**Background**

Home owners with solar panels build their own storage from loose LiFePO4 cells, often in wooden boxes with no clamping and little protection. We want to sell a battery box kit without cells: case, cell clamping, connections and battery management. The buyer fits sixteen cells with hand tools.

**Goals**

- 51.2 V nominal (40 to 58.4 V) and 200 A through a full discharge in a 35 °C room, with no cell above 55 °C.
- New cells are squeezed face to face with 3 to 5 kN. An aged stack pushes with up to 12 kN, which the box must hold.
- Every cell's voltage is watched, and temperatures at several places.
- A dead short at the terminals is cleared inside the box. Service after that leaves the front electronics in place.
- Boxes at different charge can be paralleled, with at most 20 A flowing into the emptier one.
- Until the last connection is made, the buyer meets no more than 35 V.
- Four people can carry a finished box, of 130 kg at most.

**Constraints**

- Cells: 173.9 wide, 71.7 thick, 204.6 mm high, 207.2 over the poles; M6 threads 123 mm apart; 5.4 kg each.
- At most 500 mm wide and 850 mm deep. Boxes stack three high, within 900 mm.
- Two M8 cable connections for each pole, RJ45 data sockets, M5 earth.
- Dry indoor rooms, IP20.
- 3,000 kits a year. A middle-priced product: cost matters, but not ahead of safety.
- We are an assembler with sheet-metal, welding and coating shops. Suppliers cover machining, castings, plastics, rubber, springs, circuit boards, cables and standard hardware.

**Design reasoning**

**Fitting sixteen cells into the footprint**

Sixteen cells at 3.2 V give 51.2 V, and they weigh 86 kg before I draw anything. With a 2 mm gap the pitch is 73.7 mm, so a single row is 16 × 73.7 = 1,179 mm long, far over 850. Two tiers are over 414 mm high, and three such boxes pass 1,200 mm. Two rows of eight side by side remain. Each bay is 177 by 593.6 mm. With an 18 mm divider and 34 mm at each side for frame and wall, the case comes to 440 mm wide. The electronics go in front of the cells, which makes it 735 mm long and 250 mm high.

The string runs back along one row and forward along the other, so both ends come out at the front, just behind the electronics. At the rear one cable joins the rows. I make that jumper the last power connection: until it is bolted on, a row of full cells gives only 8 × 3.65 = 29 V.

**Squeezing the rows**

Long threaded rods with loose end plates would clamp the cells, but the pack would then need a second structure to hold it in the case when it is carried. I weld the clamp into the case instead. A fixed abutment stands at the rear. Four side rails and a central divider tie it to tapped posts at the front, and nine M6 bolts draw a pressure plate onto those posts. The plate stops on steel, so the squeeze doesn't depend on the buyer's torque. Seven 3 mm foam pads a row close to 2 mm, a travel of 7 mm. The 25 mm bolts reach 15.9 mm past the plate, so they already catch at least 8 mm of thread at the start. A pad is 160 × 190 mm; foam that gives 0.1 to 0.16 MPa at a third makes 3.0 to 4.9 kN.

At the end of life both rows push with 24 kN. The plate bears on three columns of bolts like a beam over three supports, so the middle takes about 5/8, or 15 kN. That is 5 kN a bolt on average. The middle bolt, between the plate's two stiffening channels, takes about half: 7.5 kN, or 373 MPa on 20.1 mm². I ask for class 8.8, which yields at 640. The divider is two S355 sheets of 1.5 mm with windows. Its upper chord carries about 7.6 kN on 75 mm², a mean of 100 MPa. The pressure plate is S235, 2.5 mm, with two welded channels 18 mm deep. At the middle column of bolts it sees 320 N m on about 5,000 mm³, or 64 MPa. At the rear, ribs and a cross beam of 5 mm plate back the windowed abutment.

Glass-epoxy liners, 1 mm under and beside the cells and 3 mm at the ends, separate them from steel. Over each row lies a bent steel bar with rubber edging and foam strips that keep the cells down. It is open above every vent, and it carries a sensing board that collects the cell voltages and two temperatures.

**Two hundred amperes in a shallow front**

The links between cells are copper, 28 × 2.5 mm, so 200 A is 2.9 A/mm². Their slots take up differences in cell pitch. In front, several conductors must cross in the 35 mm between their bolted faces and the pressure plate, and cables of 70 mm², some 15 mm thick, would crowd each other there. I use copper bars of 20 × 3 mm, 3.3 A/mm². The two bars that reach the cells are stacks of thin foil, so they follow a swelling row and don't pull on its poles. The bars that stay on the panel are solid.

Plus runs through a fuse and the board's MOSFETs; minus runs through a 0.1 milliohm shunt, which loses 4 W. Full cells can drive 58.4 V / 6.25 milliohms = 9.3 kA, so the fuse is a sand-filled strip type that breaks 20 kA. I choose 400 A, which runs at half its rating and acts on short circuits only. Its holder faces the cells, with room behind it to draw the fuse off its studs and lift it out from above, so the fuse can be changed with the panel in place. A limiter on the board holds charging from a fuller box to about 10 A, and has its own 16 A fuses. An aluminium block leads the MOSFETs' heat into the steel panel.

**Lifting and stacking**

Bow handles need some 40 mm of finger room on each side, and 440 + 80 = 520 mm breaks the width limit. I sink folding handles into the side walls; their flanges stand out 3 mm. With its lid the box weighs about 117 kg. An even quarter is 290 N, but with the electronics in front I estimate the box's centre of mass some 40 mm ahead of the handles' middle. The handles are 440 mm apart, so a front one takes 1,150 × (0.5 + 40/440) / 2 = 340 N. The opened bail props itself on the rim of its dish, 6 mm from the pin, while the hand pulls about 41 mm out. The pin therefore sees some 1,980 N, not 340. At each end that is 990 N × 6.75 mm on a 5 mm pin: 545 MPa. Plain steel would bend. At twice the load, 1,090 MPa, so would quenched and tempered 42CrMo4, which yields near 900. The pin is therefore cut from hardened 54SiCr6 spring wire, and blackened, as zinc plating could make it brittle.

A sheet lid shouldn't carry two boxes. Four feet, 28 mm across, drop 10 mm into 31 mm sockets in the case's rims, and the 2,400 N from above goes down through posts in the corners and behind the front sockets. A 5 mm gap remains between boxes, enough for the lid and its screw heads. Each socket is a closed cup, so a dropped screw can't fall onto the cells.

**Making and building it**

At 3,000 a year, dies for the large steel parts wouldn't pay. The case is 1.5 mm DC01, laser-cut, folded, welded in a jig and powder coated with threads and earth points masked. The numbers rise where a box holds several of a part. Links, at 42,000 a year, are stamped and nickel plated; handles, at 12,000, are die-cast zinc. Terminal bodies are PA6-GF30 moulded round copper pins, and the clear covers are moulded PC. Display, sockets, fuse, shunt, lugs and hardware are bought; the cells are the buyer's own.

We weld and coat the case, then fit feet and handles. With hex keys, spanners and a screwdriver, the buyer lines the bays, loads the cells from the rear forward and tightens the plate. Links, hold-down bars and sensing leads follow. The panel is built up on the bench. It comes in 14 mm high, so that its two cell bars clear the pole studs, and is lowered and screwed on. Then comes the jumper, and after it the sensing plugs.

**Against the brief**

- Size: met. 446 mm of 500 over the folded handles, 762 mm of 850 over the terminal covers, and three boxes with lids stand just under 780 mm, of 900.
- Mass: met by estimate, 113 kg, or 117 with the lid, of 130. The handles are to be tested at 680 N, twice their load, as a bearer may let go. That puts 1,090 MPa on the pin, whose wire yields above 1,300.
- Stacking: to be tested with 2,400 N on the sockets.
- 51.2 V: met. 200 A: to be tested. At 0.28 milliohm a cell the heat is 180 W; over 1.4 hours, with none escaping, 86 kg of cells warm by about 11 K, to 46 °C. If all of the box's 250 W went into them, it would be 15 K, or 50 °C, against a limit of 55. How much hotter the front cells get, beside the power bars, is to be worked out.
- Squeeze of 3 to 5 kN: missed at the upper end, and to be tested on real batches. Nominal cells give 3.0 to 4.9 kN over the foam's range, which leaves hardly any margin. If every cell is 0.2 mm over its nominal thickness, the pads close by 41% and the force rises; thin cells need an extra pad. Thick cells on the stiffest foam thus pass 5 kN, so its range must be narrowed, by its measured curve. The model still has the whole range, which holds up its release.
- 12 kN a row: the sums for bolts, divider and pressure plate leave margin. Those for the abutment, its ribs and the welds must still be done before release; the welded frame is to be tested.
- Monitoring: sixteen voltages and four temperatures are wired, so met in hardware. The firmware isn't written, so the protective functions are to be tested.
- Short circuit: to be tested; the fuse is rated to break twice the current that the cells can drive. Overload is the weak spot. If the MOSFETs fail closed, nothing in the box clears 250 to 500 A, so each kit includes a DC breaker of 250 A, 80 V and 10 kA, which the installer must fit. It breaks current in both directions, as the box is charged through it too.
- Fuse service: met for the fuse itself, which must come back 21 mm to pass its studs and has 22, though the lower nut leaves a spanner only 40° of swing. Whether the MOSFETs survive the short isn't shown; if they don't, the board must come out too. They must be matched to the energy that the fuse lets through.
- Paralleling: 10 A by design, to be tested.
- 35 V during assembly: missed at the jumper. A row gives 29 V, but once the panel is connected to both end poles, its board joins the rows, and up to 58 V can stand between the two poles that wait for the jumper. That step needs insulated tools. A touch-safe 200 A plug must part the jumper, with its halves bolted on and both rows covered up to their front poles before the panel is connected, and the front poles and the panel's bare laps before the plug is joined; its heat and room are to be worked out. The sensing plugs go in after the jumper, so they too are handled with up to 58 V in the box, and the rows' covers must leave only the mouths of their sockets open. The model has neither the plug nor these covers yet, and its release waits for them.
- IP20: met for the case with its lid on; its open holes are 5 mm wide at most. Missed at the terminal covers, which are open toward the cable and admit a finger. Rubber inserts must close them round the cable, and fully where there is none. A cover's mouth has only three walls, with the panel as its fourth side, so how an insert holds there when the cable is tugged is to be worked out. It must also come out before the cover is pushed off. The model has no inserts yet, and its release waits for them. The lug of a 70 mm² cable ends some 17 mm below the cover, so the kit must include shrink tube for its barrel, which isn't among its parts yet.
- Connections: met, with two M8 terminals for each pole, three RJ45 sockets and an M5 earth screw. The bar between paired terminals is also 60 mm², so a chain as a whole may carry 200 A. Larger banks need cables from each box to a common busbar.
- Cost: not costed; suppliers' prices and our own hours for 3,000 kits a year must be added up before release.

design.py (build123d, millimetres) builds the pieces and their assembly, and ends with product, the parts list, where each made piece names the folder of its shop programs. Its other words: bodies: what moves as one, the first standing still; joins: how the copies of a body hold; joints: a tree, each at 0 in the pose drawn; after: joints that move first; holds_by: the pair that keeps a setting, or hand, or load; stops: copies that meet at the end of a range; springs: their two ends; order: each copy with the way it comes from, and how far; show: about six seconds of the product at work; in_place: wound, tied or threaded where it sits; carries: the load of its use; yearly: how many are made in a year; spec: the ratings, loads, sizes and flows of such a product; harnesses: wires and cables with their ends, holds and runs, cut to length. Part 1 of 3:

FILE: design.py
"""Stackable 51.2 V, 200 A battery box kit for sixteen 280 Ah LiFePO4 cells, built up, with its lid off."""

from math import radians, tan

from build123d import *


# x runs across the front from its middle, y back from the panel's face; heights count from the case's underside.
SIDES = (-1, 1)
THIN, MEDIUM, THICK = 1.5, 2, 2.5  # steel sheet
SOFT_BEND, HARD_BEND = 1, 1.5  # inner radius in thicknesses: mild steel and copper, S355
PLATE_T, POST_T = 5, 8  # flat steel that is not bent
RELIEF, WELD_ROOM = 1.5, 3
SHEET_R, NOTCH_R, CORNER_R = 1, 2, 3  # small, middling and large corners of flat pieces
CLEAR = {3: 3.4, 4: 4.5, 5: 5.5, 6: 6.6, 8: 9}  # clearance holes by thread
PITCH = {3: 0.5, 4: 0.7, 5: 0.8, 6: 1, 8: 1.25}
CLINCH = {3: (4.2, 6.3, 1.5), 4: (5.4, 7.9, 2), 5: (6.4, 8.7, 2)}  # hole, body, height
CLINCH_SHANK = 0.9
PAN_HEAD = {3: (5.6, 2.4), 4: (8, 3.1), 5: (9.5, 3.7)}  # ISO 7045
CAP_HEAD = {5: (8.5, 4), 6: (10, 5)}  # ISO 4762: across, key
HEX_HEAD = {6: (10, 4), 8: (13, 5.3)}  # ISO 4017
WASHER = {3: (3.2, 7, 0.5), 5: (5.3, 10, 1), 6: (6.4, 12, 1.6)}  # ISO 7089
CONICAL = {6: (6.4, 14, 1.5), 8: (8.4, 18, 2)}  # DIN 6796, pressed flat
LOCK_WASHER = {5: (5.1, 9.2, 1.2)}  # DIN 127 B, pressed flat
NUT_H = 6.8  # ISO 4032, M8
FLANGE_NUT = (6, 14.2, 1.1)  # DIN 6923, M6: height, and the flange's diameter and rim
SUNK_HEAD, STUD_SOCKET = (8.96, 2.5, 1.8), (3, 3.5)  # ISO 10642 M4: across, key, its depth; ISO 4026 M6
PCB, PCB_R, PCB_HOLE = 1.6, 2, 3.7

# Bare ring lugs by mm2
LUG_PALM = {1.25: (6.4, 11.6, 0.75, 8), 16: (5.3, 12, 2, 6), 70: (6.4, 21, 3, 10.5)}  # hole, width, thickness, flat beyond the hole
LUG_BARREL = {1.25: (3.4, 5, 16), 16: (7.5, 11, 24), 70: (14.5, 20, 39.5)}  # diameter, length, and its end from the hole

# Case
WIDTH, LENGTH, HEIGHT = 440, 735, 250
WALL_X = WIDTH / 2 - THIN  # inner face of a side wall
RIM = 23
RIM_X = WIDTH / 2 - RIM
FRONT_FLANGE, FRONT_LIP = 18, 20
LIP_X = WIDTH / 2 - FRONT_FLANGE - 0.5
FRONT_NOTCHES, FRONT_NOTCH_Y = ((-124, 78), (0, 105), (124, 78)), 16  # middle and width
REAR_FLANGE_X = 178
LID_SCREWS_SIDE = [(s * 207.5, 11.5 + 168.5 * k) for s in SIDES for k in range(5)]
LID_SCREWS_REAR = [(x, LENGTH - 13) for x in (-171, -57, 57, 171)]
LID_SCREWS_FRONT = [(s * 69, 11.5) for s in SIDES]
SPARE_HOLE = 4  # for rack ears and stack clamps
SIDE_HOLES = [(27, 33), (12, 97), (12, 153), (27, 217), (353, 42), (372, 42), (372, 126), (372, 177), (372, 225)]
REAR_HOLES = [(0, 177), (0, 225)]

# Stacking sockets and feet
SOCKET_Y = (65.5, LENGTH - RIM)
SOCKETS = [(s * RIM_X, y) for s in SIDES for y in SOCKET_Y]
SOCKET_D, SOCKET_DEPTH, FRONT_LOBE = 31, 10, 21.5
RING_D, RING_H, RING_SEAM = SOCKET_D + 2 * THIN, SOCKET_DEPTH - THIN, 0.2  # a socket's wall, from its floor to the rim
# Until its pads are squeezed a row stands 7 ahead of its bay, so the front seats and foot plates keep outside the rails' faces
SEAT_W, SEAT_L, SEAT_H, SEAT_NOSE, SEAT_T = 43, 32, 46, 16, 3
SEAT_Z = HEIGHT - SOCKET_DEPTH
TUBE_W, TUBE_R, TUBE_L = 40, 3, SEAT_Z - THICK - POST_T - THIN  # posts under the rear sockets
CORNERS = [(s * (WALL_X - TUBE_W / 2), LENGTH - THIN - TUBE_W / 2) for s in SIDES]
FOOT_D, FOOT_H, FOOT_PAD_D, FOOT_PAD = 28, 13, 27, 2
FOOT_BORE, FOOT_WEB, FOOT_EDGE = 11, 6.5, 0.5
FOOT_PLATE = (40, 43, POST_T)
STAND = FOOT_H + FOOT_PAD

# Cells (prismatic 280, M6 poles), which the buyer fits, with their liners and pads
CELL_W, CELL_T, CELL_H, CELLS = 173.9, 71.7, 204.6, 8
CELL_VOLTS, CELL_FULL, RATED_AMPS, BALANCE_OHMS, BALANCE_AMPS = 3.2, 3.65, 200, 24, 0.15
POLE_PITCH, POLE_D, POLE_H, POLE_THREAD = 123, 16, 2.6, 8
CELL_R, CELL_PATCH, VENT, VENT_DEPTH = 3, 0.3, (28, 16), 1
COLLAR_D, COLLAR_EARS, COLLAR_H = 25, (34, 8), 1.2  # the insulator round each pole
SWELLING = 12000  # newtons of a row at the end of its life
LINER, END_LINER, LINER_H = 1, 3, 204
PAD_W, PAD_H, PAD_T, PAD_R, PAD_GAP = 160, 190, 3, 3, 2  # squeezed by a third; a row of thin cells takes one pad more
CELL_PITCH = CELL_T + PAD_GAP
ROW_L = CELLS * CELL_PITCH - PAD_GAP
CELL_Z = THIN + LINER
POLE_Z = CELL_Z + CELL_H + POLE_H
LINK_L, LINK_W, LINK_T, LINK_R, LINK_SLOT = 100, 28, 2.5, 3, 8.5
POLE_STUD_L, POLE_STUD_IN = 20, 7
PROBE_T, PROBE_D, PROBE_L, PROBE_NECK, PROBE_BARREL = 0.8, 12, 22, 4, (4.5, 11)
PROBE_AXIS, PROBE_PITCH = 2.5, 1.4  # the height of its two leads, and how far apart they lie
PROBE_CELLS = {1: -1, 5: 1}  # from the front of each row, with the way along y that the probe points

# Cell frame (prismatic bay 280)
BAY_W, BAY_FRONT, BAY_L = 177, 87, ROW_L + 2 * END_LINER
BAY_REAR, BAY_Y = BAY_FRONT + BAY_L, BAY_FRONT + BAY_L / 2
LINER_PLAY, LINER_APRON = 0.5, 15  # the floor liner runs on under the pressure plate, so an unsqueezed row and its end liner stand on it
FLOOR_SHEET = (BAY_W - LINER_PLAY, BAY_L + LINER_APRON - LINER_PLAY, LINER)
SIDE_SHEET = (LINER_H, ROW_L - LINER_PLAY, LINER)
END_SHEET = (BAY_W - 2 * WELD_ROOM, LINER_H, END_LINER)
FRAME_TOP, DIVIDER_W = 196, 18
ROW_X, RAIL_X = (DIVIDER_W + BAY_W) / 2, DIVIDER_W / 2 + BAY_W
CELL_Y = [BAY_Y + (k - (CELLS - 1) / 2) * CELL_PITCH for k in range(CELLS)]
INNER_X, OUTER_X = ROW_X - POLE_PITCH / 2, ROW_X + POLE_PITCH / 2
WINDOW_Z, DIVIDER_SILL = (22, 174), 40
DIVIDER_WINDOWS, DIVIDER_NOTCH, WINDOW_R = ((31, 262), (294, 573)), 21, 8  # from the bay's front
TAB_L, TAB_PLAY, TABS = 30, 0.5, [BAY_L / 2 + 130 * k for k in range(-2, 3)]  # welded from under the floor
DIVIDER_SLOT, DIVIDER_SLOTS = (26, 9), [53 + 39 * k for k in range(14)]
POST_T, POST_THREAD, POST_TOP = 8, 18, FRAME_TOP - 2 * THIN
DIVIDER_POST = (DIVIDER_W - 2 * THIN, 30)  # carries over half of both rows' thrust
RAIL_H, RAIL_W, RAIL_L = 26, WALL_X - RAIL_X, BAY_L - POST_T
RAIL_Z = (FRAME_TOP - RAIL_H / 2, 26)
RAIL_SLOT, RAIL_SLOT_PITCH, RAIL_SLOTS = (30, 16), 48.5, 12
LEDGE, LEDGE_NARROW, LEDGE_TAB = 22, 12, 62  # top flanges of abutment and pressure plate
ABUTMENT_WINDOWS, ABUTMENT_NOTCHES = ((18, 87), (115, 177)), ((41, 66), (129, 157), (177, WIDTH))
RIB_X, RIB_DEPTH, STAY_X = 101, 28, 184
PLATE_X, PLATE_LEDGE_X, PLATE_BOTTOM = 201.5, 178, 13
BOLT_X, BOLT_Z = 193.5, (26, 103, 180)
BOLT_SAG = 1.5  # slots for the middle bolts, as the cells bow the floor by 1 until the plate is on
STIFFENER_L, STIFFENER_W, STIFFENER_H, STIFFENER_Z = 396, 59, 18, (64.5, 141.5)
STRAP_W, STRAP_HOLE, PLUG_D, PLUG_X = BOLT_Z[1] - BOLT_Z[0] - STIFFENER_W, 7, 8, (48, 96, 144)

# Hold-down bars and sensing boards
BAR_W, BAR_T, BAR_TOP, BAR_FLANGE, BAR_FLANGE_L = 60, MEDIUM, 220.5, 12, 584
BAR_SCREW_X, BAR_SCREW_OUT, BAR_SLOT = 15, 13.5, 7.5
BAR_PLAY, BAR_CHEEK, BAR_WINDOW, VENT_R = 0.5, (17, 10), (28, 30), 4  # a foot's cheeks fall from its heel to its toe
BAR_SCREWS_X = [s * ROW_X + t * BAR_SCREW_X for s in SIDES for t in SIDES]
EDGING_W, EDGING_H, EDGING_BASE = 5, 7, 1.7
CUSHION_W, CUSHION_H, CUSHION_X = 12, 15.5, 20  # squeezed by 4, which outlasts short cells and the floor's bow
SENSE_L, SENSE_W, SENSE_WINDOW, SENSE_STANDOFF = 596, 58, (20, 28), 6
SENSE_SCREW_X, SENSE_SCREW_Y, SENSE_SLOT = 21.5, 287, 6
SENSE_CORNERS = [(s * SENSE_SCREW_X, t * SENSE_SCREW_Y) for s in SIDES for t in SIDES]
SENSE_HOLES = [(0, t * CELL_PITCH) for t in SIDES]
SENSE_SCREWS = SENSE_CORNERS + SENSE_HOLES
SENSE_Z = BAR_TOP + SENSE_STANDOFF

# Flush folding handles
HANDLE_Y, HANDLE_Z = (186, 626), 123
HANDLES = [(s, y) for s in SIDES for y in HANDLE_Y]
DISH_L, DISH_W, DISH_T, DISH_R, DISH_SCREWS = 114, 79, 3, 4, (100, 66)
POCKET_L, POCKET_W, POCKET_R, POCKET_DEPTH = 90, 53, 1.4, 14
CAST_WALL, CAST_DRAFT, CAST_R, CAST_ROOT, DISH_PLAY = 2, 2, 1, 0.4, 0.5
BAIL_W, BAIL_DROP, BAIL_T, BAIL_R, BAIL_SWING = 88, 46, 6, 2, 90 + CAST_DRAFT
GRIP_W, GRIP_Y, GRIP_CROWN, GRIP_R = 70, (-36, -9.5), 4, 1.5  # the opening for the fingers, from the pivot
CHEEK_FLAT, CHEEK_L, HOOD_R, HEEL_R, HEEL_BLEND = 9, 36, 4, 5.8, 2
PIVOT_D, PIVOT_BORE, PIVOT_L, PIVOT_BOSS = 5, 5.1, 99, (8.5, 8.5)
PIVOT_OUT = DISH_T - BAIL_T
PIVOT_UP = POCKET_W / 2 - BAIL_T * tan(radians(BAIL_SWING / 2))  # swung out, the bail's face lies on the pocket's upper wall
REST_X, REST_L = 32, 5  # ribs on which the folded bail lies
SPRING_WIRE, SPRING_R, SPRING_PITCH, SPRING_TURNS, SPRING_PRELOAD = 0.8, 3.2, 1, 11.75, 45
SPRING_LEG, SPRING_ARM, SPRING_BEND, SPRING_TANG = 11, 6.4, 1.6, 7
SPRING_X, SPRING_HOLE, TANG_HOLE = -22, 2.5, 1.5
SPRING_L = SPRING_PITCH * SPRING_TURNS
TANG_Y, TANG_Z = -SPRING_ARM - SPRING_BEND, (TANG_HOLE - SPRING_WIRE) / 2 - SPRING_R  # the tang bears on the rear of its hole

# Front panel
PANEL_T = MEDIUM
PANEL_SCREWS_SIDE = [(s * 208, z) for s in SIDES for z in (12, 104, HEIGHT - 12)]
PANEL_SCREWS_LOW = [(s * 69, 12) for s in SIDES]
PANEL_SCREWS_TOP = [(x, HEIGHT - z) for x, z in PANEL_SCREWS_LOW]
PANEL_SCREWS = PANEL_SCREWS_SIDE + PANEL_SCREWS_LOW + PANEL_SCREWS_TOP
SINK_D, SINK_HOLE = 9, 6.4
LCD_AT, LCD_WINDOW, LCD = (-143.5, 177.5), (74, 48), (78, 52, 5.7)
KEYS, KEY_HOLE, KEY_H, KEY_TRAVEL = [(-93.5, 201 - 11.5 * k) for k in range(4)], 5, 9.5, 0.25
SWITCH, SWITCH_LEGS, SWITCH_PITCH, SWITCH_BORE = (6, 6, 3.5), (9, 0.7, 0.3), 4.5, (3.7, 1.3)
BUTTON_D, BUTTON_FOOT, BUTTON_EDGE = 3.5, 2.7, 0.15
JACKS, JACK = [(x, 40.5) for x in (-105, -85, -68.5)], (16, 15.5, 16.5)  # RJ45
JACK_MOUTH, JACK_SILL, JACK_DEPTH = ((11.9, 1.9), (6.3, 3.6), (4.1, 5.6)), 5, 13  # IEC 60603-7: width and top of each step
JACK_PEG_D, JACK_PEG_PITCH, JACK_PEG_UP = 3.45, 11.43, 2.35
DIP_AT, DIP, DIP_WAYS, DIP_PITCH, DIP_TRAVEL = (-129.5, 38), (24, 12, 16), 8, 2.54, 2
DIP_SLIDER, DIP_PLAY = (1.7, 3.5, 2), 0.1
LEDS, LED_HOLE = [(x, 38) for x in (-174, -169, -164, -159, -152, -146)], 2
LED_D, LED_H, LED_DOME, LED_SPACER = 3, 13.2, 1.3, (4, 8)
RESET_AT, RESET_HOLE, RESET_H = (-51.5, 38), 4, 13
EARTH_AT = (135, 40)
CUTOUT_PLAY = 1

# Power terminals (stud M8)
TERMINAL_X, TERMINAL_Z = (-27.5, 32.5, 101.5, 161.5), 197.5
TERMINALS = [(x, TERMINAL_Z) for x in TERMINAL_X]
MINUS_TERMINALS, PLUS_TERMINALS = TERMINALS[:2], TERMINALS[2:]
TERMINAL_HOLE, TERMINAL_FIXING = 18.5, 21
TERMINAL_SCREWS = [(x + s * TERMINAL_FIXING / 2, z + t * TERMINAL_FIXING / 2) for x, z in TERMINALS for s in SIDES for t in SIDES]
FLANGE_W, FLANGE_T, FLANGE_R, FLANGE_REBATE = 30, 3, 4, (1, 1.7)
BOSS_D, BOSS_H, SLEEVE_D, SLEEVE_L = 21, 9, 18, 24
GUSSET_T, GUSSET_H, ROOT_R = 1.8, 5, 0.8
PIN_D, PIN_HEAD, PIN_OUT, PIN_SHOULDER, PIN_EDGE, PIN_ROOT = 14, 16, 10, 1, 0.3, 0.4
PIN_KEY, PIN_FLATS, PIN_THREAD, PIN_BORE = 14, (2, 8), 16, 6.8
COVER_T, COVER_H, COVER_DROP, COVER_PLAY, COVER_BARB = 1.5, 27, 22, 0.15, 0.8
COVER_R, COVER_FLARE, COVER_SLIT = 4, 0.4, (1.5, 16)
BARB_PLAY, BARB_LAND, BARB_END = 0.1, 0.3, 8.5
DETENT_Y, DETENT_ANGLE = 8, 35  # the ramp at the upper end of each rebate
COVER_IN = FLANGE_W / 2 + COVER_PLAY
DRAFT = 1

# Boards behind the panel
BUSH_D, BUSH_SHORT, BUSH_BOND, BUSH_LONG = {3: 6, 4: 6, 5: 7.1}, 6, 10, 14
DISPLAY_AT, DISPLAY, DISPLAY_HOLES = (-137, LCD_AT[1]), (106, 71), (98, 63)
DISPLAY_SCREWS = [(DISPLAY_AT[0] + s * DISPLAY_HOLES[0] / 2, DISPLAY_AT[1] + t * DISPLAY_HOLES[1] / 2) for s in SIDES for t in SIDES]
DISPLAY_Y, BMS_Y = PANEL_T + BUSH_SHORT + WASHER[3][2], PANEL_T + BUSH_LONG
BMS_AT, BMS, BMS_WING = (-38, 83), (296, 106), (190, 46)  # the wing, at the upper right, carries charge limiter and precharge
BMS_SCREWS = [*[(x, BMS_AT[1] + t * 48) for x in (-181, -40) for t in SIDES], (105, 35), (105, 177), (-55, 177),
              (-107.5, 83.5), (-78, 121)]  # the last two beside the shunt's bolts
SWITCH_X = 32  # middle of the MOSFET banks
SPREADER_AT, SPREADER = (SWITCH_X, 86), (140, 50, 13)
BOARD_PAD = (146, 56, BUSH_LONG - SPREADER[2])  # spreader and pad are as high as the bushes, so the board lies flat
SPREADER_BUSH, SPREADER_POCKET = 8, (7, 9)
SPREADER_HOLES = [(48 * k, 0) for k in (-1, 0, 1)]
SPREADER_SCREWS = [(SPREADER_AT[0] + x, SPREADER_AT[1] - y) for x, y in SPREADER_HOLES]
BLOCK_L, BLOCK_W, BLOCK_H, BLOCK_PITCH = 18, 14, 10, 40
BLOCK_X, BLOCK_HOLES = [SWITCH_X + BLOCK_PITCH * k for k in (-1, 0, 1)], [(s * 6, s * 3.5) for s in SIDES]
STRIP_L, STRIP_W, STRIP_T, STRIP_R = 124, 16, 2, 1.5
BATTERY_STRIP_Z, PACK_STRIP_Z = 126, 46  # B+ and P+
FEED_Z = 90  # where both cell bars land
SHUNT_X, SHUNT = -93, (18, 52)
SHUNT_IN, SHUNT_OUT = (SHUNT_X, FEED_Z), (SHUNT_X, BATTERY_STRIP_Z)
BATTERY_BLOCKS, PACK_BLOCKS = ([(x, z) for x in BLOCK_X] for z in (BATTERY_STRIP_Z, PACK_STRIP_Z))
BLOCKS = [*BATTERY_BLOCKS, *PACK_BLOCKS, SHUNT_OUT, SHUNT_IN]
BLOCK_SCREWS = [(x + u, z - v) for x, z in BLOCKS for u, v in BLOCK_HOLES]

# Power bars and fuse (strip fuse 61, M8)
BUS_W, BUS_T, BUS_END, FOIL = 20, 3, 12, 0.2
PANEL_LIFT = POLE_STUD_L - POLE_STUD_IN + 1  # takes the cell bars off their studs; all on the panel then still passes under the front bar
SHRINK_WALL, BARE_LAP = 0.5, 26
BUS_Y = BMS_Y + PCB + STRIP_T + BLOCK_H  # the plane of all bolted laps
BUS_BRIDGE, BUS_DROP = 17, 27  # how far behind it the bars cross
BRIDGE_X, BRIDGE_Z, RISER_X, FEED_STEP = 92, (68, 175), -60, 24.5
FUSE_X, FUSE_PITCH, FUSE_L, FUSE_W, FUSE_T, FUSE_BODY = 134, 61, 81, 22, 2, (22, 34, 18)
FUSE_Z = FEED_Z + FUSE_PITCH / 2
FUSE_STUDS = [(FUSE_X, FEED_Z + FUSE_PITCH), (FUSE_X, FEED_Z)]
HOLDER_W, HOLDER_L, HOLDER_DECK, HOLDER_WALL, HOLDER_SKIRT = 45, 122, 3.2, 2.5, 13.5
HOLDER_R, HOLDER_EDGE, HOLDER_RIB, RIB_ROOT = 6, 1, 1.8, 0.7
STUD_L, STUD_POINT, STUD_COLLAR, STUD_FOOT, STUD_KEY, STUD_FLATS, STUD_BOSS = 16, 1, 18, 16, 15, (-9, -5), 24
STUD_SEAT, STUD_PROUD = BUS_Y - BMS_Y, 1.6  # the collar's face, over the holder's bushes and over its platform
HOLDER_STUDS = [(0, s * FUSE_PITCH / 2, STUD_SEAT) for s in SIDES]
PLATFORM_W, PLATFORM_L, PLATFORM_TOP = 40, 95, STUD_SEAT - STUD_PROUD
TRAY_H, TRAY_LEDGE, TRAY_NOTCH = 6, 0.5, 25
HOLDER_HOLES = [(s * 9, s * 53) for s in SIDES]
HOLDER_SCREWS = [(FUSE_X + x, FUSE_Z - y) for x, y in HOLDER_HOLES]
DECK_Y, FUSE_Y = BMS_Y + HOLDER_DECK, BUS_Y + BUS_T  # the fuse lies on top of its bars
GUARD_W, GUARD_L, GUARD_H, GUARD_T, GUARD_R = 30, 90, 14, 1.5, 4
LATCH_W, LATCH_SLOT, LATCH_PLAY, LATCH_LIFT = 10, 11, 0.25, 0.3
LATCH_BARB, LATCH_LAND, LATCH_NOSE, LATCH_TIP = 0.8, 0.5, 2.5, 0.4
GUARD_CATCH = TRAY_H + HOLDER_WALL + LATCH_LIFT

# Wiring (JST XH)
XH_PITCH, XH_ENDS, XH_W, XH_WALL, XH_DEPTH, XH_PIN, SENSE_WAYS = 2.5, 4.9, 5.8, 0.8, 5, 0.64, 13
SENSE_SOCKET_L, SENSE_SOCKET_Y, SENSE_SOCKET_Z = 11.5, 91, SENSE_Z + PCB + XH_W / 2
BMS_SOCKETS = [(-176, 101), (-176, 60)]  # for boards A and B
PANEL_TIES, DISPLAY_TIES, TIE_MOUNT, BUNDLE_D = [(67, 205), (-62, 205)], [(-112, 162), (-170, 170)], (19, 19, 4.5), 7
TIE_BASE, TIE_BRIDGE, TIE_SLOT = 1.5, (6, 9), (3.6, 1.6)
TAP_PAD_X, DAB_OUT, DAB_UP = 20, 7, 0.8  # from a board's middle line to a lead's pad, and from there to its glue
DAB_D, DAB_H, DAB_R, DAB_MIDDLE = 11, 3.5, 3, 3.5  # the glue's middle lies outward of the pad
DAB_LEAD, DAB_JOINT = 2.2, (5, 5.5, 1)  # the room that a lead and its solder take in it
LEAD_LIFT = 4  # of a probe's leads over the board's edge
JUMPER_MM2, BOND_MM2, TAP_MM2 = 70, 16, 1.25  # sizes of the lugs
BOND_PANEL, BOND_FLOOR = (168, 60), (140, 57)  # the ends of the lead that earths the case
DISPLAY_SOCKET, DISPLAY_FEED = (DISPLAY_AT[0], 208), (DISPLAY_AT[0], 130)  # on the display board and on the BMS
DISPLAY_NETS = ("LIGHT", "CS", "A0", "SCK", "MOSI", "+3V3", "GND", "KEYS")
JUMPER_L, BOND_L, TAP_L, PROBE_LEAD_L, ROOT_L, DISPLAY_LEAD_L = 125, 180, 28, 70, 6.1, 105  # free lengths

ON, UNDER = (Align.CENTER, Align.CENTER, Align.MIN), (Align.CENTER, Align.CENTER, Align.MAX)


def bent(plane, corners, t, skin=0, bend=SOFT_BEND):
    """Section of sheet t thick along a middle line, bent square at each corner; skin thickens both faces."""
    points = [Vector(corner) for corner in corners]
    ways = [(b - a).normalized() for a, b in zip(points, points[1:])]
    lefts = [Vector(), *[Vector(-way.Y, way.X) * (t / 2 + skin) for way in ways], Vector()]
    faces = {side: [p + (a + b) * side for p, a, b in zip(points, lefts, lefts[1:])] for side in SIDES}
    with BuildSketch(plane) as section:
        Polygon(*faces[-1], *reversed(faces[1]), align=None)
        for side, face in faces.items():
            for corner, before, after in zip(face[1:], ways, ways[1:]):
                inner = before.cross(after).Z * side > 0
                fillet(section.vertices().sort_by_distance(corner)[0], bend * t - skin if inner else (bend + 1) * t + skin)
    return section.sketch


def patch(u0, u1, v0, v1, r=0):
    """A rectangle between two pairs of bounds."""
    with BuildSketch() as outline:
        with Locations(((u0 + u1) / 2, (v0 + v1) / 2)):
            Rectangle(abs(u1 - u0), abs(v1 - v0))
        if r:
            fillet(outline.vertices(), r)
    return outline.sketch


def slab(width, length, t, r=SHEET_R):
    with BuildPart() as sheet:
        with BuildSketch():
            RectangleRounded(width, length, r)
        extrude(amount=t)
    return sheet.part


def drafted(width, length, r, low, high, taper=DRAFT):
    """A block with round corners that narrows from low to high."""
    with BuildPart() as block:
        with BuildSketch(Plane.XY.offset(low)):
            RectangleRounded(width, length, r)
        extrude(amount=high - low, taper=taper)
    return block.part


# ---- Case


def make_case_body():
    """Floor, sides, rims with the stacking sockets, and the flanges for the panel."""
    m, zone = THIN / 2, 2 * THIN
    x, top, lobe_x = WIDTH / 2 - m, HEIGHT - m, RIM_X - RIM
    root = PANEL_T + zone
    with BuildPart() as body:
        section = [(-lobe_x + 1, top), (-x, top), (-x, m), (x, m), (x, top), (lobe_x - 1, top)]
        extrude(bent(Plane.XZ.offset(-PANEL_T), section, THIN), LENGTH - PANEL_T, dir=(0, 1, 0))
        with BuildSketch(Plane.XY.offset(HEIGHT)):
            add(patch(-RIM_X, RIM_X, 0, SOCKET_Y[1]))
            for y, lobe in zip(SOCKET_Y, (FRONT_LOBE, RIM)):
                with Locations((0, y)), GridLocations(2 * RIM_X, 0, 2, 1):
                    Circle(lobe, mode=Mode.SUBTRACT)
                    Circle(SOCKET_D / 2)
            add(patch(-REAR_FLANGE_X, REAR_FLANGE_X, SOCKET_Y[1], LENGTH))
            for s in SIDES:  # the rear sockets run out square into the corner
                add(patch(s * RIM_X, s * (RIM_X + SOCKET_D / 2), SOCKET_Y[1], SOCKET_Y[1] + SOCKET_D / 2))
            with Locations(*LID_SCREWS_SIDE):
                Circle(CLINCH[4][0] / 2)
        extrude(amount=-THIN, mode=Mode.SUBTRACT)
        with BuildSketch(Plane.XZ):  # room for the front bends and their reliefs
            add(patch(-WIDTH / 2, WIDTH / 2, 0, HEIGHT))
            add(patch(-WIDTH / 2 + zone, WIDTH / 2 - zone, HEIGHT - zone, HEIGHT), mode=Mode.SUBTRACT)
        extrude(amount=-root, mode=Mode.SUBTRACT)
        for s in SIDES:
            flange = [(s * x, root + 1), (s * x, PANEL_T + m), (s * (WIDTH / 2 - FRONT_FLANGE), PANEL_T + m)]
            extrude(bent(Plane.XY.offset(zone + RELIEF), flange, THIN), HEIGHT - 2 * (zone + RELIEF), dir=(0, 0, 1))
        extrude(bent(Plane.YZ, [(root + 1, m), (PANEL_T + m, m), (PANEL_T + m, FRONT_LIP)], THIN), LIP_X, both=True)
        with BuildSketch(Plane.XZ.offset(-PANEL_T)):
            with Locations(*PANEL_SCREWS_SIDE, *PANEL_SCREWS_LOW):
                Circle(CLINCH[4][0] / 2)
        extrude(amount=-THIN, mode=Mode.SUBTRACT)
        with BuildSketch(Plane.YZ):
            margin = CAST_WALL + DISH_PLAY
            with Locations(*[(y, HANDLE_Z) for y in HANDLE_Y]):
                RectangleRounded(POCKET_L + 2 * margin, POCKET_W + 2 * margin, POCKET_R + margin)
                with Locations((0, PIVOT_UP)):  # these notches shut the handle's pin in at both ends
                    RectangleRounded(PIVOT_L + 2 * DISH_PLAY, PIVOT_BOSS[0] + 2 * DISH_PLAY, CAST_R)
                with GridLocations(*DISH_SCREWS, 2, 2):
                    Circle(CLINCH[4][0] / 2)
            with Locations(*SIDE_HOLES):
                Circle(SPARE_HOLE / 2)
        extrude(amount=WIDTH / 2, both=True, mode=Mode.SUBTRACT)
        with BuildSketch():
            with Locations(*SOCKETS):
                Circle(CLEAR[6] / 2)
            with Locations(*[(0, BAY_FRONT + y) for y in TABS]), GridLocations(DIVIDER_W - THIN, 0, 2, 1):
                SlotCenterToCenter(TAB_L, THIN + TAB_PLAY, rotation=90)
        extrude(amount=THIN, mode=Mode.SUBTRACT)
    return body.part


def make_rear_wall():
    """Its outer face lies on y = 0."""
    m = THIN / 2
    with BuildPart() as wall:
        with BuildSketch(Plane.XZ):
            add(patch(-WALL_X, WALL_X, THIN, HEIGHT - THIN, THIN))
            add(patch(-REAR_FLANGE_X - RELIEF, REAR_FLANGE_X + RELIEF, HEIGHT - 3 * THIN, HEIGHT), mode=Mode.SUBTRACT)
            with Locations(*REAR_HOLES):
                Circle(SPARE_HOLE / 2, mode=Mode.SUBTRACT)
        extrude(amount=THIN)
        extrude(bent(Plane.YZ, [(-m, HEIGHT - 4 * THIN), (-m, HEIGHT - m), (-RIM, HEIGHT - m)], THIN), REAR_FLANGE_X, both=True)
        with Locations(*[(x, y - LENGTH, HEIGHT) for x, y in LID_SCREWS_REAR]):
            Hole(CLINCH[4][0] / 2, THIN)
    return wall.part


def make_front_bar():
    """Ties the rims together over the panel. Its top lies on z = 0."""
    m = THIN / 2
    with BuildPart() as bar:
        extrude(bent(Plane.YZ, [(PANEL_T + m, -FRONT_LIP), (PANEL_T + m, -m), (RIM, -m)], THIN), RIM_X, both=True)
        with BuildSketch():
            for x, width in FRONT_NOTCHES:
                add(patch(x - width / 2, x + width / 2, FRONT_NOTCH_Y, 2 * RIM, THIN))
            with Locations(*LID_SCREWS_FRONT):
                Circle(CLINCH[4][0] / 2)
        extrude(amount=-THIN, mode=Mode.SUBTRACT)
        with BuildSketch(Plane.XZ.offset(-PANEL_T)):
            with Locations(*[(x, z - HEIGHT) for x, z in PANEL_SCREWS_TOP]):
                Circle(CLINCH[4][0] / 2)
        extrude(amount=-THIN, mode=Mode.SUBTRACT)
    return bar.part


def make_lid():
    """Sixteen M4 button-head screws hold it on the rim nuts."""
    with BuildPart() as lid:
        with BuildSketch():
            add(patch(-WIDTH / 2, WIDTH / 2, 0, LENGTH, CORNER_R))
            with Locations(*SOCKETS):
                Circle(SOCKET_D / 2, mode=Mode.SUBTRACT)
            with Locations(*LID_SCREWS_SIDE, *LID_SCREWS_REAR, *LID_SCREWS_FRONT):
                Circle(CLEAR[4] / 2, mode=Mode.SUBTRACT)
        extrude(amount=THIN)
    return lid.part


def make_socket_seat():
    """Carries a foot of the box above, and hands its weight to the rail post. It stands out from the wall along +x, its top on z = 0."""
    y, m = (SEAT_W - SEAT_T) / 2, SEAT_T / 2
    with BuildPart() as seat:
        extrude(bent(Plane.YZ, [(-y, -SEAT_H), (-y, -m), (y, -m), (y, -SEAT_H)], SEAT_T), SEAT_L, dir=(1, 0, 0))
        with BuildSketch(Plane.XZ):
            Polygon((SEAT_NOSE, -SEAT_H), (SEAT_L, -SEAT_H), (SEAT_L, -SEAT_NOSE), align=None)
        extrude(amount=SEAT_W, both=True, mode=Mode.SUBTRACT)
        with BuildSketch(), Locations((WALL_X - RIM_X, 0)):  # a round tongue completes the socket's floor
            Circle(RING_D / 2 + THIN)
            Rectangle(SEAT_W, SEAT_W - 4 * SEAT_T, mode=Mode.INTERSECT)
        extrude(amount=-SEAT_T)
    return seat.part


def make_socket_ring():
    """The wall of a front socket. Welded all round to seat and rim, it makes a tight cup."""
    with BuildPart() as ring:
        Cylinder(RING_D / 2, RING_H, align=ON)
        Hole(SOCKET_D / 2)
    return ring.part


def make_corner_ring():
    """The wall of a rear socket: a strip rolled through three quarters, whose ends meet square toward +x and +y."""
    inner, outer = SOCKET_D / 2, RING_D / 2
    with BuildPart() as ring:
        with BuildSketch():
            Circle(outer)
            Circle(inner, mode=Mode.SUBTRACT)
            add(patch(0, outer, 0, outer), mode=Mode.SUBTRACT)
            add(patch(0, outer, inner, outer))
            add(patch(inner, outer, 0, inner - RING_SEAM))
        extrude(amount=RING_H)
    return ring.part


def make_corner_post():
    """Square tube from a rear foot up to its socket."""
    with BuildPart() as post:
        with BuildSketch():
            RectangleRounded(TUBE_W, TUBE_W, TUBE_R)
            RectangleRounded(TUBE_W - 2 * THIN, TUBE_W - 2 * THIN, TUBE_R - THIN, mode=Mode.SUBTRACT)
        extrude(amount=TUBE_L)
    return post.part


def make_post_cap():
    return slab(TUBE_W - THIN, TUBE_W - THIN, THICK, TUBE_R)


def make_foot():
    with BuildPart() as foot:
        Cylinder(FOOT_D / 2, FOOT_H, align=UNDER)
        chamfer(foot.edges().filter_by(GeomType.CIRCLE), FOOT_EDGE)
        with Locations(Plane((0, 0, -FOOT_H), z_dir=(0, 0, -1))):
            CounterBoreHole(CLEAR[6] / 2, FOOT_BORE / 2, FOOT_H - FOOT_WEB)
    return foot.part


def make_foot_plate():
    """Doubles the floor over a foot and leads the weight of a stack into the walls."""
    with BuildPart() as plate:
        add(slab(*FOOT_PLATE, CORNER_R))
        Hole(6 / 2)  # M6
    return plate.part


def make_front_foot_plate():
    """The same, cut back on its +x side like the seat above it."""
    width, length, t = FOOT_PLATE
    with BuildPart() as plate:
        with BuildSketch():
            add(patch(-width / 2, SEAT_L + RIM_X - WALL_X, -length / 2, length / 2, CORNER_R))
        extrude(amount=t)
        Hole(6 / 2)  # M6
    return plate.part


def make_foot_pad():
    with BuildPart() as pad:
        Cylinder(FOOT_PAD_D / 2, FOOT_PAD, align=UNDER)
    return pad.part


# ---- Handles: x along the wall, y up, z out from the wall's face


def pocket_form(wall):
    """The outside of the dish's pocket, or with no wall its room."""
    top = 0 if wall else DISH_T
    with BuildPart() as form:
        with BuildSketch(Plane.XY.offset(top)):
            RectangleRounded(POCKET_L + 2 * wall, POCKET_W + 2 * wall, POCKET_R + wall)
        extrude(amount=DISH_T - POCKET_DEPTH - wall - top, taper=CAST_DRAFT)
        fillet(form.edges().group_by(Axis.Z)[0], ROOT_R + wall)
    return form.part


def make_handle_dish(drilled=True):
    with BuildPart() as dish:
        add(drafted(DISH_L, DISH_W, DISH_R, 0, DISH_T, CAST_DRAFT))
        fillet(dish.edges().group_by(Axis.Z)[-1], CAST_R)
        add(pocket_form(CAST_WALL))
        with BuildSketch(), Locations((0, PIVOT_UP)):
            RectangleRounded(PIVOT_L, PIVOT_BOSS[0], CAST_R)
        extrude(amount=-PIVOT_BOSS[1], taper=CAST_DRAFT)
        back = dish.faces().filter_by(Plane.XY).sort_by(Axis.Z)[-2]
        fillet(back.inner_wires()[0].edges(), CAST_ROOT)
        add(pocket_form(0), mode=Mode.SUBTRACT)
        with BuildSketch(Plane.XY.offset(DISH_T - POCKET_DEPTH)):
            with Locations((0, (REST_L - POCKET_W - CAST_WALL) / 2)), GridLocations(2 * REST_X, 0, 2, 1):
                Rectangle(CAST_WALL, REST_L)
        extrude(amount=POCKET_DEPTH - BAIL_T, taper=CAST_DRAFT)
        fillet(dish.edges(Select.NEW), CAST_ROOT)
        with Locations((0, 0, DISH_T)), GridLocations(*DISH_SCREWS, 2, 2):
            CounterSinkHole(CLEAR[4] / 2, SINK_D / 2, counter_sink_angle=90)
        with Locations((SPRING_X, PIVOT_UP - SPRING_R + (SPRING_HOLE - SPRING_WIRE) / 2)):
            Hole(SPRING_HOLE / 2)  # anchors the spring
        if drilled:
            with Locations(Plane.YZ), Locations((PIVOT_UP, PIVOT_OUT)):
                Hole(PIVOT_BORE / 2)
    return dish.part


def bail_hood():
    """The room for pin and spring behind the bail's top bar."""
    with BuildPart() as hood:
        with BuildSketch() as section:
            Trapezoid(GRIP_W, HOOD_R, 90 - 2 * CAST_DRAFT, align=(Align.CENTER, Align.MIN))
            fillet(section.vertices().group_by(Axis.Y)[-1], CAST_ROOT)
        revolve(axis=Axis.X, revolution_arc=180)
    return hood.part


def make_handle_bail(drilled=True):
    """A flat frame with a crowned grip. It turns about x in two cheeks behind its back, which lies on z = 0."""
    x, (low, high) = GRIP_W / 2, GRIP_Y
    with BuildPart() as bail:
        with BuildSketch() as outline:
            add(patch(-BAIL_W / 2, BAIL_W / 2, -BAIL_DROP, 2 * BAIL_T))
            fillet(outline.vertices().group_by(Axis.Y)[0], BAIL_R)
        extrude(amount=BAIL_T, taper=CAST_DRAFT)
        with BuildSketch():
            for s in SIDES:
                add(patch(s * (x + BAIL_R), s * BAIL_W / 2, -CHEEK_L, 2 * BAIL_T))
        extrude(amount=-2 * BAIL_T, taper=CAST_DRAFT)
        with BuildSketch(Plane.YZ):
            Circle(HEEL_R)
            Polygon((0, HEEL_R), (-HEEL_BLEND, BAIL_T), (-POCKET_W, BAIL_T), (-POCKET_W, 0), (-CHEEK_L, 0), (-CHEEK_FLAT, -BAIL_T), (0, -HEEL_R), align=None)
        extrude(amount=BAIL_W, both=True, mode=Mode.INTERSECT)
        with BuildSketch(Plane.XY.offset(BAIL_T)) as opening:
            with BuildLine():
                Polyline((x, low), (x, high), (-x, high), (-x, low))
                ThreePointArc((-x, low), (0, low + GRIP_CROWN), (x, low))
            make_face()
            fillet(opening.vertices(), BAIL_R)
        extrude(amount=-BAIL_T, mode=Mode.SUBTRACT)
        draft([f for f in bail.faces(Select.LAST) if abs(f.normal_at().Z) < 0.5], Plane.XY.offset(BAIL_T), CAST_DRAFT)
        fillet([edge for face in bail.faces() for wire in face.inner_wires() for edge in wire.edges()], GRIP_R)
        add(bail_hood(), mode=Mode.SUBTRACT)
        if drilled:
            with Locations(Plane.YZ):
                Hole(PIVOT_BORE / 2)
                with Locations((TANG_Y, TANG_Z)):  # takes the spring's tang
                    Cylinder(TANG_HOLE / 2, BAIL_W, align=UNDER, mode=Mode.SUBTRACT)
    return bail.part


def make_handle_pin():
    with BuildPart() as pin:
        Cylinder(PIVOT_D / 2, PIVOT_L, rotation=(0, 90, 0))
    return pin.part


def make_handle_spring():
    """Torsion spring about z: a straight leg for the dish, an arm with an axial tang for the bail."""
    with BuildPart() as spring:
        with BuildLine():
            coil = Helix(SPRING_PITCH, SPRING_L, SPRING_R)
            leg = Line((SPRING_R, -SPRING_LEG), coil @ 0)
            way = coil % 1
            arm = Line(coil @ 1, coil @ 1 + way * SPRING_ARM)
            bend = TangentArc(arm @ 1, arm @ 1 + Vector(1 - way.Z, 0, way.X) * SPRING_BEND, tangent=way)
            tang = Line(bend @ 1, bend @ 1 + Vector(0, 0, SPRING_TANG))
        for path in (tang, bend, arm, coil, leg):
            with BuildSketch(Plane(path @ 0, z_dir=path % 0)):
                Circle(SPRING_WIRE / 2)
            sweep(path=path, is_frenet=path is coil)
    return spring.part


# ---- Cell frame


def make_divider_cheek():
    """One face of the divider, from x = 0; y counts from the bay's front. Its tabs locate it in the floor."""
    with BuildPart() as cheek:
        with BuildSketch(Plane.YZ):
            add(patch(0, BAY_L, THIN, FRAME_TOP - THIN))
            for span in DIVIDER_WINDOWS:
                add(patch(*span, DIVIDER_SILL, WINDOW_Z[1], WINDOW_R), mode=Mode.SUBTRACT)
            with Locations(*[(y, THIN / 2) for y in TABS]):
                Rectangle(TAB_L, THIN)
        extrude(amount=THIN)
    return cheek.part


def make_divider():
    """The other face, with the slotted top rail folded over."""
    m, flat = THIN / 2, (DIVIDER_W + (HARD_BEND + 1) * THIN) / 2
    with BuildPart() as divider:
        add(make_divider_cheek())
        with BuildSketch(Plane.YZ):
            add(patch(DIVIDER_NOTCH - RELIEF, BAY_L, FRAME_TOP - 3 * THIN, FRAME_TOP))
        extrude(amount=THIN, mode=Mode.SUBTRACT)
        rail = [(m, FRAME_TOP - 4 * THIN), (m, FRAME_TOP - m), (DIVIDER_W, FRAME_TOP - m)]
        extrude(bent(Plane.XZ.offset(-DIVIDER_NOTCH), rail, THIN, bend=HARD_BEND), BAY_L - DIVIDER_NOTCH, dir=(0, 1, 0))
        with BuildSketch(Plane.XY.offset(FRAME_TOP)):
            with Locations(*[(flat, y) for y in DIVIDER_SLOTS]):  # in the middle of the flat, clear of the bend
                SlotOverall(*DIVIDER_SLOT, rotation=90)
        extrude(amount=-THIN, mode=Mode.SUBTRACT)
    return divider.part


def make_side_rail():
    """A channel along y: its web's face on x = 0, its legs toward +x."""
    m, z = THIN / 2, (RAIL_H - THIN) / 2
    with BuildPart() as rail:
        extrude(bent(Plane.XZ, [(RAIL_W, z), (m, z), (m, -z), (RAIL_W, -z)], THIN), RAIL_L / 2, both=True)
        with BuildSketch():
            with Locations((RAIL_W / 2, 0)), GridLocations(0, RAIL_SLOT_PITCH, 1, RAIL_SLOTS):
                SlotOverall(*RAIL_SLOT, rotation=90)
        extrude(amount=RAIL_H, both=True, mode=Mode.SUBTRACT)
    return rail.part


def make_rail_post():
    """Closes the front ends of two rails and takes the pressure plate's bolts."""
    low, high = THIN - BOLT_Z[1], FRAME_TOP - BOLT_Z[1]
    with BuildPart() as post:
        with BuildSketch() as outline:
            add(patch(0, RAIL_W, low, high))
            chamfer(outline.vertices().sort_by_distance((RAIL_W, low))[0], WELD_ROOM)
            with Locations(*[(BOLT_X - RAIL_X, z - BOLT_Z[1]) for z in BOLT_Z]):
                Circle(6 / 2, mode=Mode.SUBTRACT)  # M6
        extrude(amount=POST_T / 2, both=True)
    return post.part


def make_divider_post():
    """Flat bar between the divider's faces; its front lies on z = 0."""
    width, depth = DIVIDER_POST
    with BuildPart() as post:
        with BuildSketch():
            add(patch(-width / 2, width / 2, THIN, POST_TOP))
        extrude(amount=-depth)
        with Locations(*[(0, z) for z in BOLT_Z]):
            Hole((6 - PITCH[6]) / 2)
            Hole(6 / 2, POST_THREAD)  # M6
    return post.part


def make_abutment():
    """The rows bear on its face at y = 0."""
    m = THICK / 2
    with BuildPart() as abutment:
        extrude(bent(Plane.YZ, [(m, THIN), (m, FRAME_TOP - m), (LEDGE, FRAME_TOP - m)], THICK), WALL_X, both=True)
        chamfer(abutment.edges().filter_by(Axis.Y).group_by(Axis.Z)[0], WELD_ROOM)
        with BuildSketch(Plane.XZ):
            for s in SIDES:
                for x0, x1 in ABUTMENT_WINDOWS:
                    add(patch(s * x0, s * x1, *WINDOW_Z, CORNER_R))
        extrude(amount=-THICK, mode=Mode.SUBTRACT)
        with BuildSketch(Plane.XY.offset(FRAME_TOP)):
            for s in SIDES:
                for x0, x1 in ABUTMENT_NOTCHES:
                    add(patch(s * x0, s * x1, LEDGE_NARROW, 2 * LEDGE, NOTCH_R))
            with Locations(*[(x, BAR_SCREW_OUT) for x in BAR_SCREWS_X]):
                Circle(CLINCH[5][0] / 2)
        extrude(amount=-THICK, mode=Mode.SUBTRACT)
    return abutment.part


def make_abutment_rib():
    """Backs the abutment's upright against the swelling of a row."""
    with BuildPart() as rib:
        with BuildSketch(Plane.YZ) as outline:
            add(patch(0, RIB_DEPTH, THIN, WINDOW_Z[1]))
            chamfer(outline.vertices().group_by(Axis.X)[0], WELD_ROOM)
        extrude(amount=PLATE_T / 2, both=True)
    return rib.part


def make_abutment_stay():
    """Props the abutment's outer upright against a corner post."""
    with BuildPart() as stay:
        with BuildSketch(Plane.YZ):
            add(patch(0, CORNERS[1][1] - TUBE_W / 2 - BAY_REAR - THICK, *WINDOW_Z))
        extrude(amount=PLATE_T / 2, both=True)
    return stay.part


def make_abutment_beam():
    """Lies on both ribs and hands their thrust to the divider and the upper rails. Its ends pass the corner posts."""
    x, y = CORNERS[1]
    with BuildPart() as beam:
        with BuildSketch():
            add(patch(-WALL_X, WALL_X, 0, RIB_DEPTH))
            with Locations((0, y - BAY_REAR - THICK)), GridLocations(2 * x + TUBE_W, 0, 2, 1):
                RectangleRounded(2 * TUBE_W + CUTOUT_PLAY, TUBE_W + CUTOUT_PLAY, TUBE_R, mode=Mode.SUBTRACT)
        extrude(amount=PLATE_T)
    return beam.part


def bolt_holes(d):
    """One row of the pressure plate's bolts."""
    with BuildSketch() as holes:
        with GridLocations(2 * BOLT_X, 0, 2, 1):
            Circle(d / 2)
        with Locations((0, -BOLT_SAG / 2)):
            SlotCenterToCenter(BOLT_SAG, d, rotation=90)
    return holes.sketch


def make_pressure_plate():
    """Bears on both rows with its face at y = 0."""
    m = THICK / 2
    with BuildPart() as plate:
        extrude(bent(Plane.YZ, [(-m, PLATE_BOTTOM), (-m, FRAME_TOP - m), (-LEDGE_NARROW, FRAME_TOP - m)], THICK), PLATE_LEDGE_X, both=True)
        with BuildSketch(Plane.XZ):
            add(patch(-PLATE_X, PLATE_X, PLATE_BOTTOM, FRAME_TOP - 2 * THICK - RELIEF, CORNER_R))
        extrude(amount=THICK)
        with BuildSketch(Plane.XY.offset(FRAME_TOP)):
            for s in SIDES:
                add(patch(s * ROW_X - LEDGE_TAB / 2, s * ROW_X + LEDGE_TAB / 2, -LEDGE, -3 * THICK, NOTCH_R))
        extrude(amount=-THICK)
        with Locations(*[(x, -BAR_SCREW_OUT, FRAME_TOP) for x in BAR_SCREWS_X]):
            Hole(CLINCH[5][0] / 2, THICK)
        with BuildSketch(Plane.XZ), Locations(*[(0, z) for z in BOLT_Z]):
            add(bolt_holes(CLEAR[6]))
        extrude(amount=THICK, mode=Mode.SUBTRACT)
    return plate.part


def make_plate_strap():
    """Plug-welded to the pressure plate, it hands the pull of three bolts to the stiffeners; wide holes let it butt against them."""
    with BuildPart() as strap:
        with BuildSketch():
            RectangleRounded(2 * PLATE_X, STRAP_W, CORNER_R)
            add(bolt_holes(STRAP_HOLE), mode=Mode.SUBTRACT)
            with Locations(*[(s * x, 0) for s in SIDES for x in PLUG_X]):
                Circle(PLUG_D / 2, mode=Mode.SUBTRACT)
        extrude(amount=PLATE_T)
    return strap.part


def make_plate_stiffener():
    y, z = THICK / 2 - STIFFENER_H, (STIFFENER_W - THICK) / 2
    with BuildPart() as stiffener:
        extrude(bent(Plane.YZ, [(0, z), (y, z), (y, -z), (0, -z)], THICK), STIFFENER_L / 2, both=True)
    return stiffener.part

def make_hold_down_bar():
    """A channel over one row, open above each vent, with a foot between two cheeks at each end. Its top lies on z = 0."""
    m, drop, zone = BAR_T / 2, BAR_TOP - FRAME_TOP, 2 * BAR_T
    x, leg, toe = BAR_W / 2 - m, BAY_L / 2 + BAR_PLAY + m, BAY_L / 2 + LEDGE
    heel, (high, low) = leg - m + zone + RELIEF, BAR_CHEEK
    with BuildPart() as bar:
        extrude(bent(Plane.XZ.offset(-heel), [(-x, 0), (-x, m - drop), (x, m - drop), (x, 0)], BAR_T), toe - heel, dir=(0, 1, 0))
        with BuildSketch(Plane.YZ) as cheek:
            Polygon((heel, -drop), (toe, -drop), (toe, low - drop), (heel, high - drop), align=None)
            fillet(cheek.vertices().sort_by(Axis.Y)[2:], NOTCH_R)
        extrude(amount=BAR_W, both=True, mode=Mode.INTERSECT)
        mirror(about=Plane.XZ)
        profile = [(-toe, m - drop), (-leg, m - drop), (-leg, -m), (leg, -m), (leg, m - drop), (toe, m - drop)]
        extrude(bent(Plane.YZ, profile, BAR_T), BAR_W / 2 - zone, both=True)
        extrude(bent(Plane.XZ, [(-x, -BAR_FLANGE), (-x, -m), (x, -m), (x, -BAR_FLANGE)], BAR_T), BAR_FLANGE_L / 2, both=True)
        with BuildSketch():
            with GridLocations(0, CELL_PITCH, 1, CELLS):
                RectangleRounded(*BAR_WINDOW, VENT_R)
            with GridLocations(2 * BAR_SCREW_X, BAY_L + 2 * BAR_SCREW_OUT, 2, 2):
                SlotOverall(BAR_SLOT, CLEAR[5], rotation=90)  # the frame stretches as the cells swell
        extrude(amount=-drop, mode=Mode.SUBTRACT)
    return bar.part


def make_bar_edging():
    """Rubber U-profile on a bar's edge; it insulates the cells' tops and stops them from rising."""
    with BuildPart() as edging:
        with BuildSketch(Plane.XZ):
            add(patch(-EDGING_W / 2, EDGING_W / 2, -EDGING_BASE, EDGING_H - EDGING_BASE, SHEET_R))
            add(patch(-BAR_T / 2, BAR_T / 2, 0, EDGING_H), mode=Mode.SUBTRACT)
        extrude(amount=BAR_FLANGE_L / 2, both=True)
    return edging.part


def make_bar_cushion():
    """Foam strip under a bar, beside the vents; it presses on every cell's top."""
    with BuildPart() as cushion:
        Box(CUSHION_W, BAR_FLANGE_L, CUSHION_H, align=UNDER)
    return cushion.part


# ---- Cells, insulation and links


def make_floor_liner():
    return slab(*FLOOR_SHEET)


def make_side_liner():
    return slab(*SIDE_SHEET)


def make_end_liner():
    return slab(*END_SHEET)


def make_cell_pad():
    return slab(PAD_W, PAD_H, PAD_T, PAD_R)


def make_cell_can():
    with BuildPart() as can:
        add(slab(CELL_W, CELL_T, CELL_H - CELL_PATCH, CELL_R))
        with BuildSketch(Plane.XY.offset(CELL_H)):
            SlotOverall(*VENT)
        extrude(amount=-VENT_DEPTH, mode=Mode.SUBTRACT)
        with Locations((0, 0, CELL_H + POLE_H)), GridLocations(POLE_PITCH, 0, 2, 1):
            Cylinder(POLE_D / 2, POLE_H + CELL_PATCH, align=UNDER)
            Hole(6 / 2, POLE_THREAD)  # M6
    return can.part


def make_cell_top():
    """The insulating patch on the cell's lid, and the collars of its poles."""
    with BuildPart() as top:
        lid = Plane.XY.offset(CELL_H - CELL_PATCH)
        with BuildSketch(lid):
            RectangleRounded(CELL_W - CELL_R, CELL_T - CELL_R, CELL_R)
            SlotOverall(*VENT, mode=Mode.SUBTRACT)
        extrude(amount=CELL_PATCH)
        with BuildSketch(lid), GridLocations(POLE_PITCH, 0, 2, 1):
            Circle(COLLAR_D / 2)
            SlotOverall(*COLLAR_EARS, rotation=90)
        extrude(amount=COLLAR_H)
        with Locations(lid), GridLocations(POLE_PITCH, 0, 2, 1):
            Hole(POLE_D / 2)
    return top.part


def make_series_link():
    with BuildPart() as link:
        with BuildSketch():
            RectangleRounded(LINK_W, LINK_L, LINK_R)
            with GridLocations(0, CELL_PITCH, 1, 2):
                SlotOverall(LINK_SLOT, CLEAR[6], rotation=90, mode=Mode.SUBTRACT)
        extrude(amount=LINK_T)
    return link.part


def make_temperature_probe():
    with BuildPart() as probe:
        with BuildSketch():
            Circle(PROBE_D / 2)
            add(patch(-PROBE_NECK / 2, PROBE_NECK / 2, 0, PROBE_L))
            Circle(WASHER[6][0] / 2, mode=Mode.SUBTRACT)
        extrude(amount=PROBE_T)
        with Locations((0, PROBE_L, PROBE_AXIS)):
            Cylinder(PROBE_BARREL[0] / 2, PROBE_BARREL[1], rotation=(90, 0, 0), align=ON)
    return probe.part


def make_sensing_board():
    """The outline of boards A and B, whose tracks are mirrored."""
    with BuildPart() as board:
        with BuildSketch():
            RectangleRounded(SENSE_W, SENSE_L, PCB_R)
            with GridLocations(0, CELL_PITCH, 1, CELLS):
                RectangleRounded(*SENSE_WINDOW, VENT_R, mode=Mode.SUBTRACT)
            with Locations(*SENSE_HOLES):
                Circle(PCB_HOLE / 2, mode=Mode.SUBTRACT)
            with Locations(*SENSE_CORNERS):
                SlotOverall(SENSE_SLOT, PCB_HOLE, rotation=90, mode=Mode.SUBTRACT)
            with GridLocations(2 * SENSE_SCREW_X, 0, 2, 1):
                SlotOverall(SENSE_SLOT, PCB_HOLE, mode=Mode.SUBTRACT)
        extrude(amount=PCB)
    return board.part


# ---- Front panel and what shows in it: x across, y up, z out toward the user


def make_front_panel():
    with BuildPart() as panel:
        with BuildSketch():
            add(patch(-WIDTH / 2, WIDTH / 2, 0, HEIGHT, NOTCH_R))
            for places, size in (([LCD_AT], LCD_WINDOW), (JACKS, JACK), ([DIP_AT], DIP)):
                with Locations(*places):
                    Rectangle(size[0] + CUTOUT_PLAY, size[1] + CUTOUT_PLAY, mode=Mode.SUBTRACT)
            for places, d in ((KEYS, KEY_HOLE), (LEDS, LED_HOLE), ([RESET_AT], RESET_HOLE), ([EARTH_AT], CLINCH[5][0]),
                              (TERMINALS, TERMINAL_HOLE), (TERMINAL_SCREWS, CLINCH[3][0])):
                with Locations(*places):
                    Circle(d / 2, mode=Mode.SUBTRACT)
        extrude(amount=-PANEL_T)
        with Locations(*PANEL_SCREWS):
            CounterSinkHole(SINK_HOLE / 2, SINK_D / 2, counter_sink_angle=90)
    return panel.part


def make_display_board():
    with BuildPart() as board:
        add(slab(*DISPLAY, PCB, PCB_R))
        with GridLocations(*DISPLAY_HOLES, 2, 2):
            Hole(PCB_HOLE / 2)
    return board.part


def make_display():
    return slab(*LCD, 0.5)
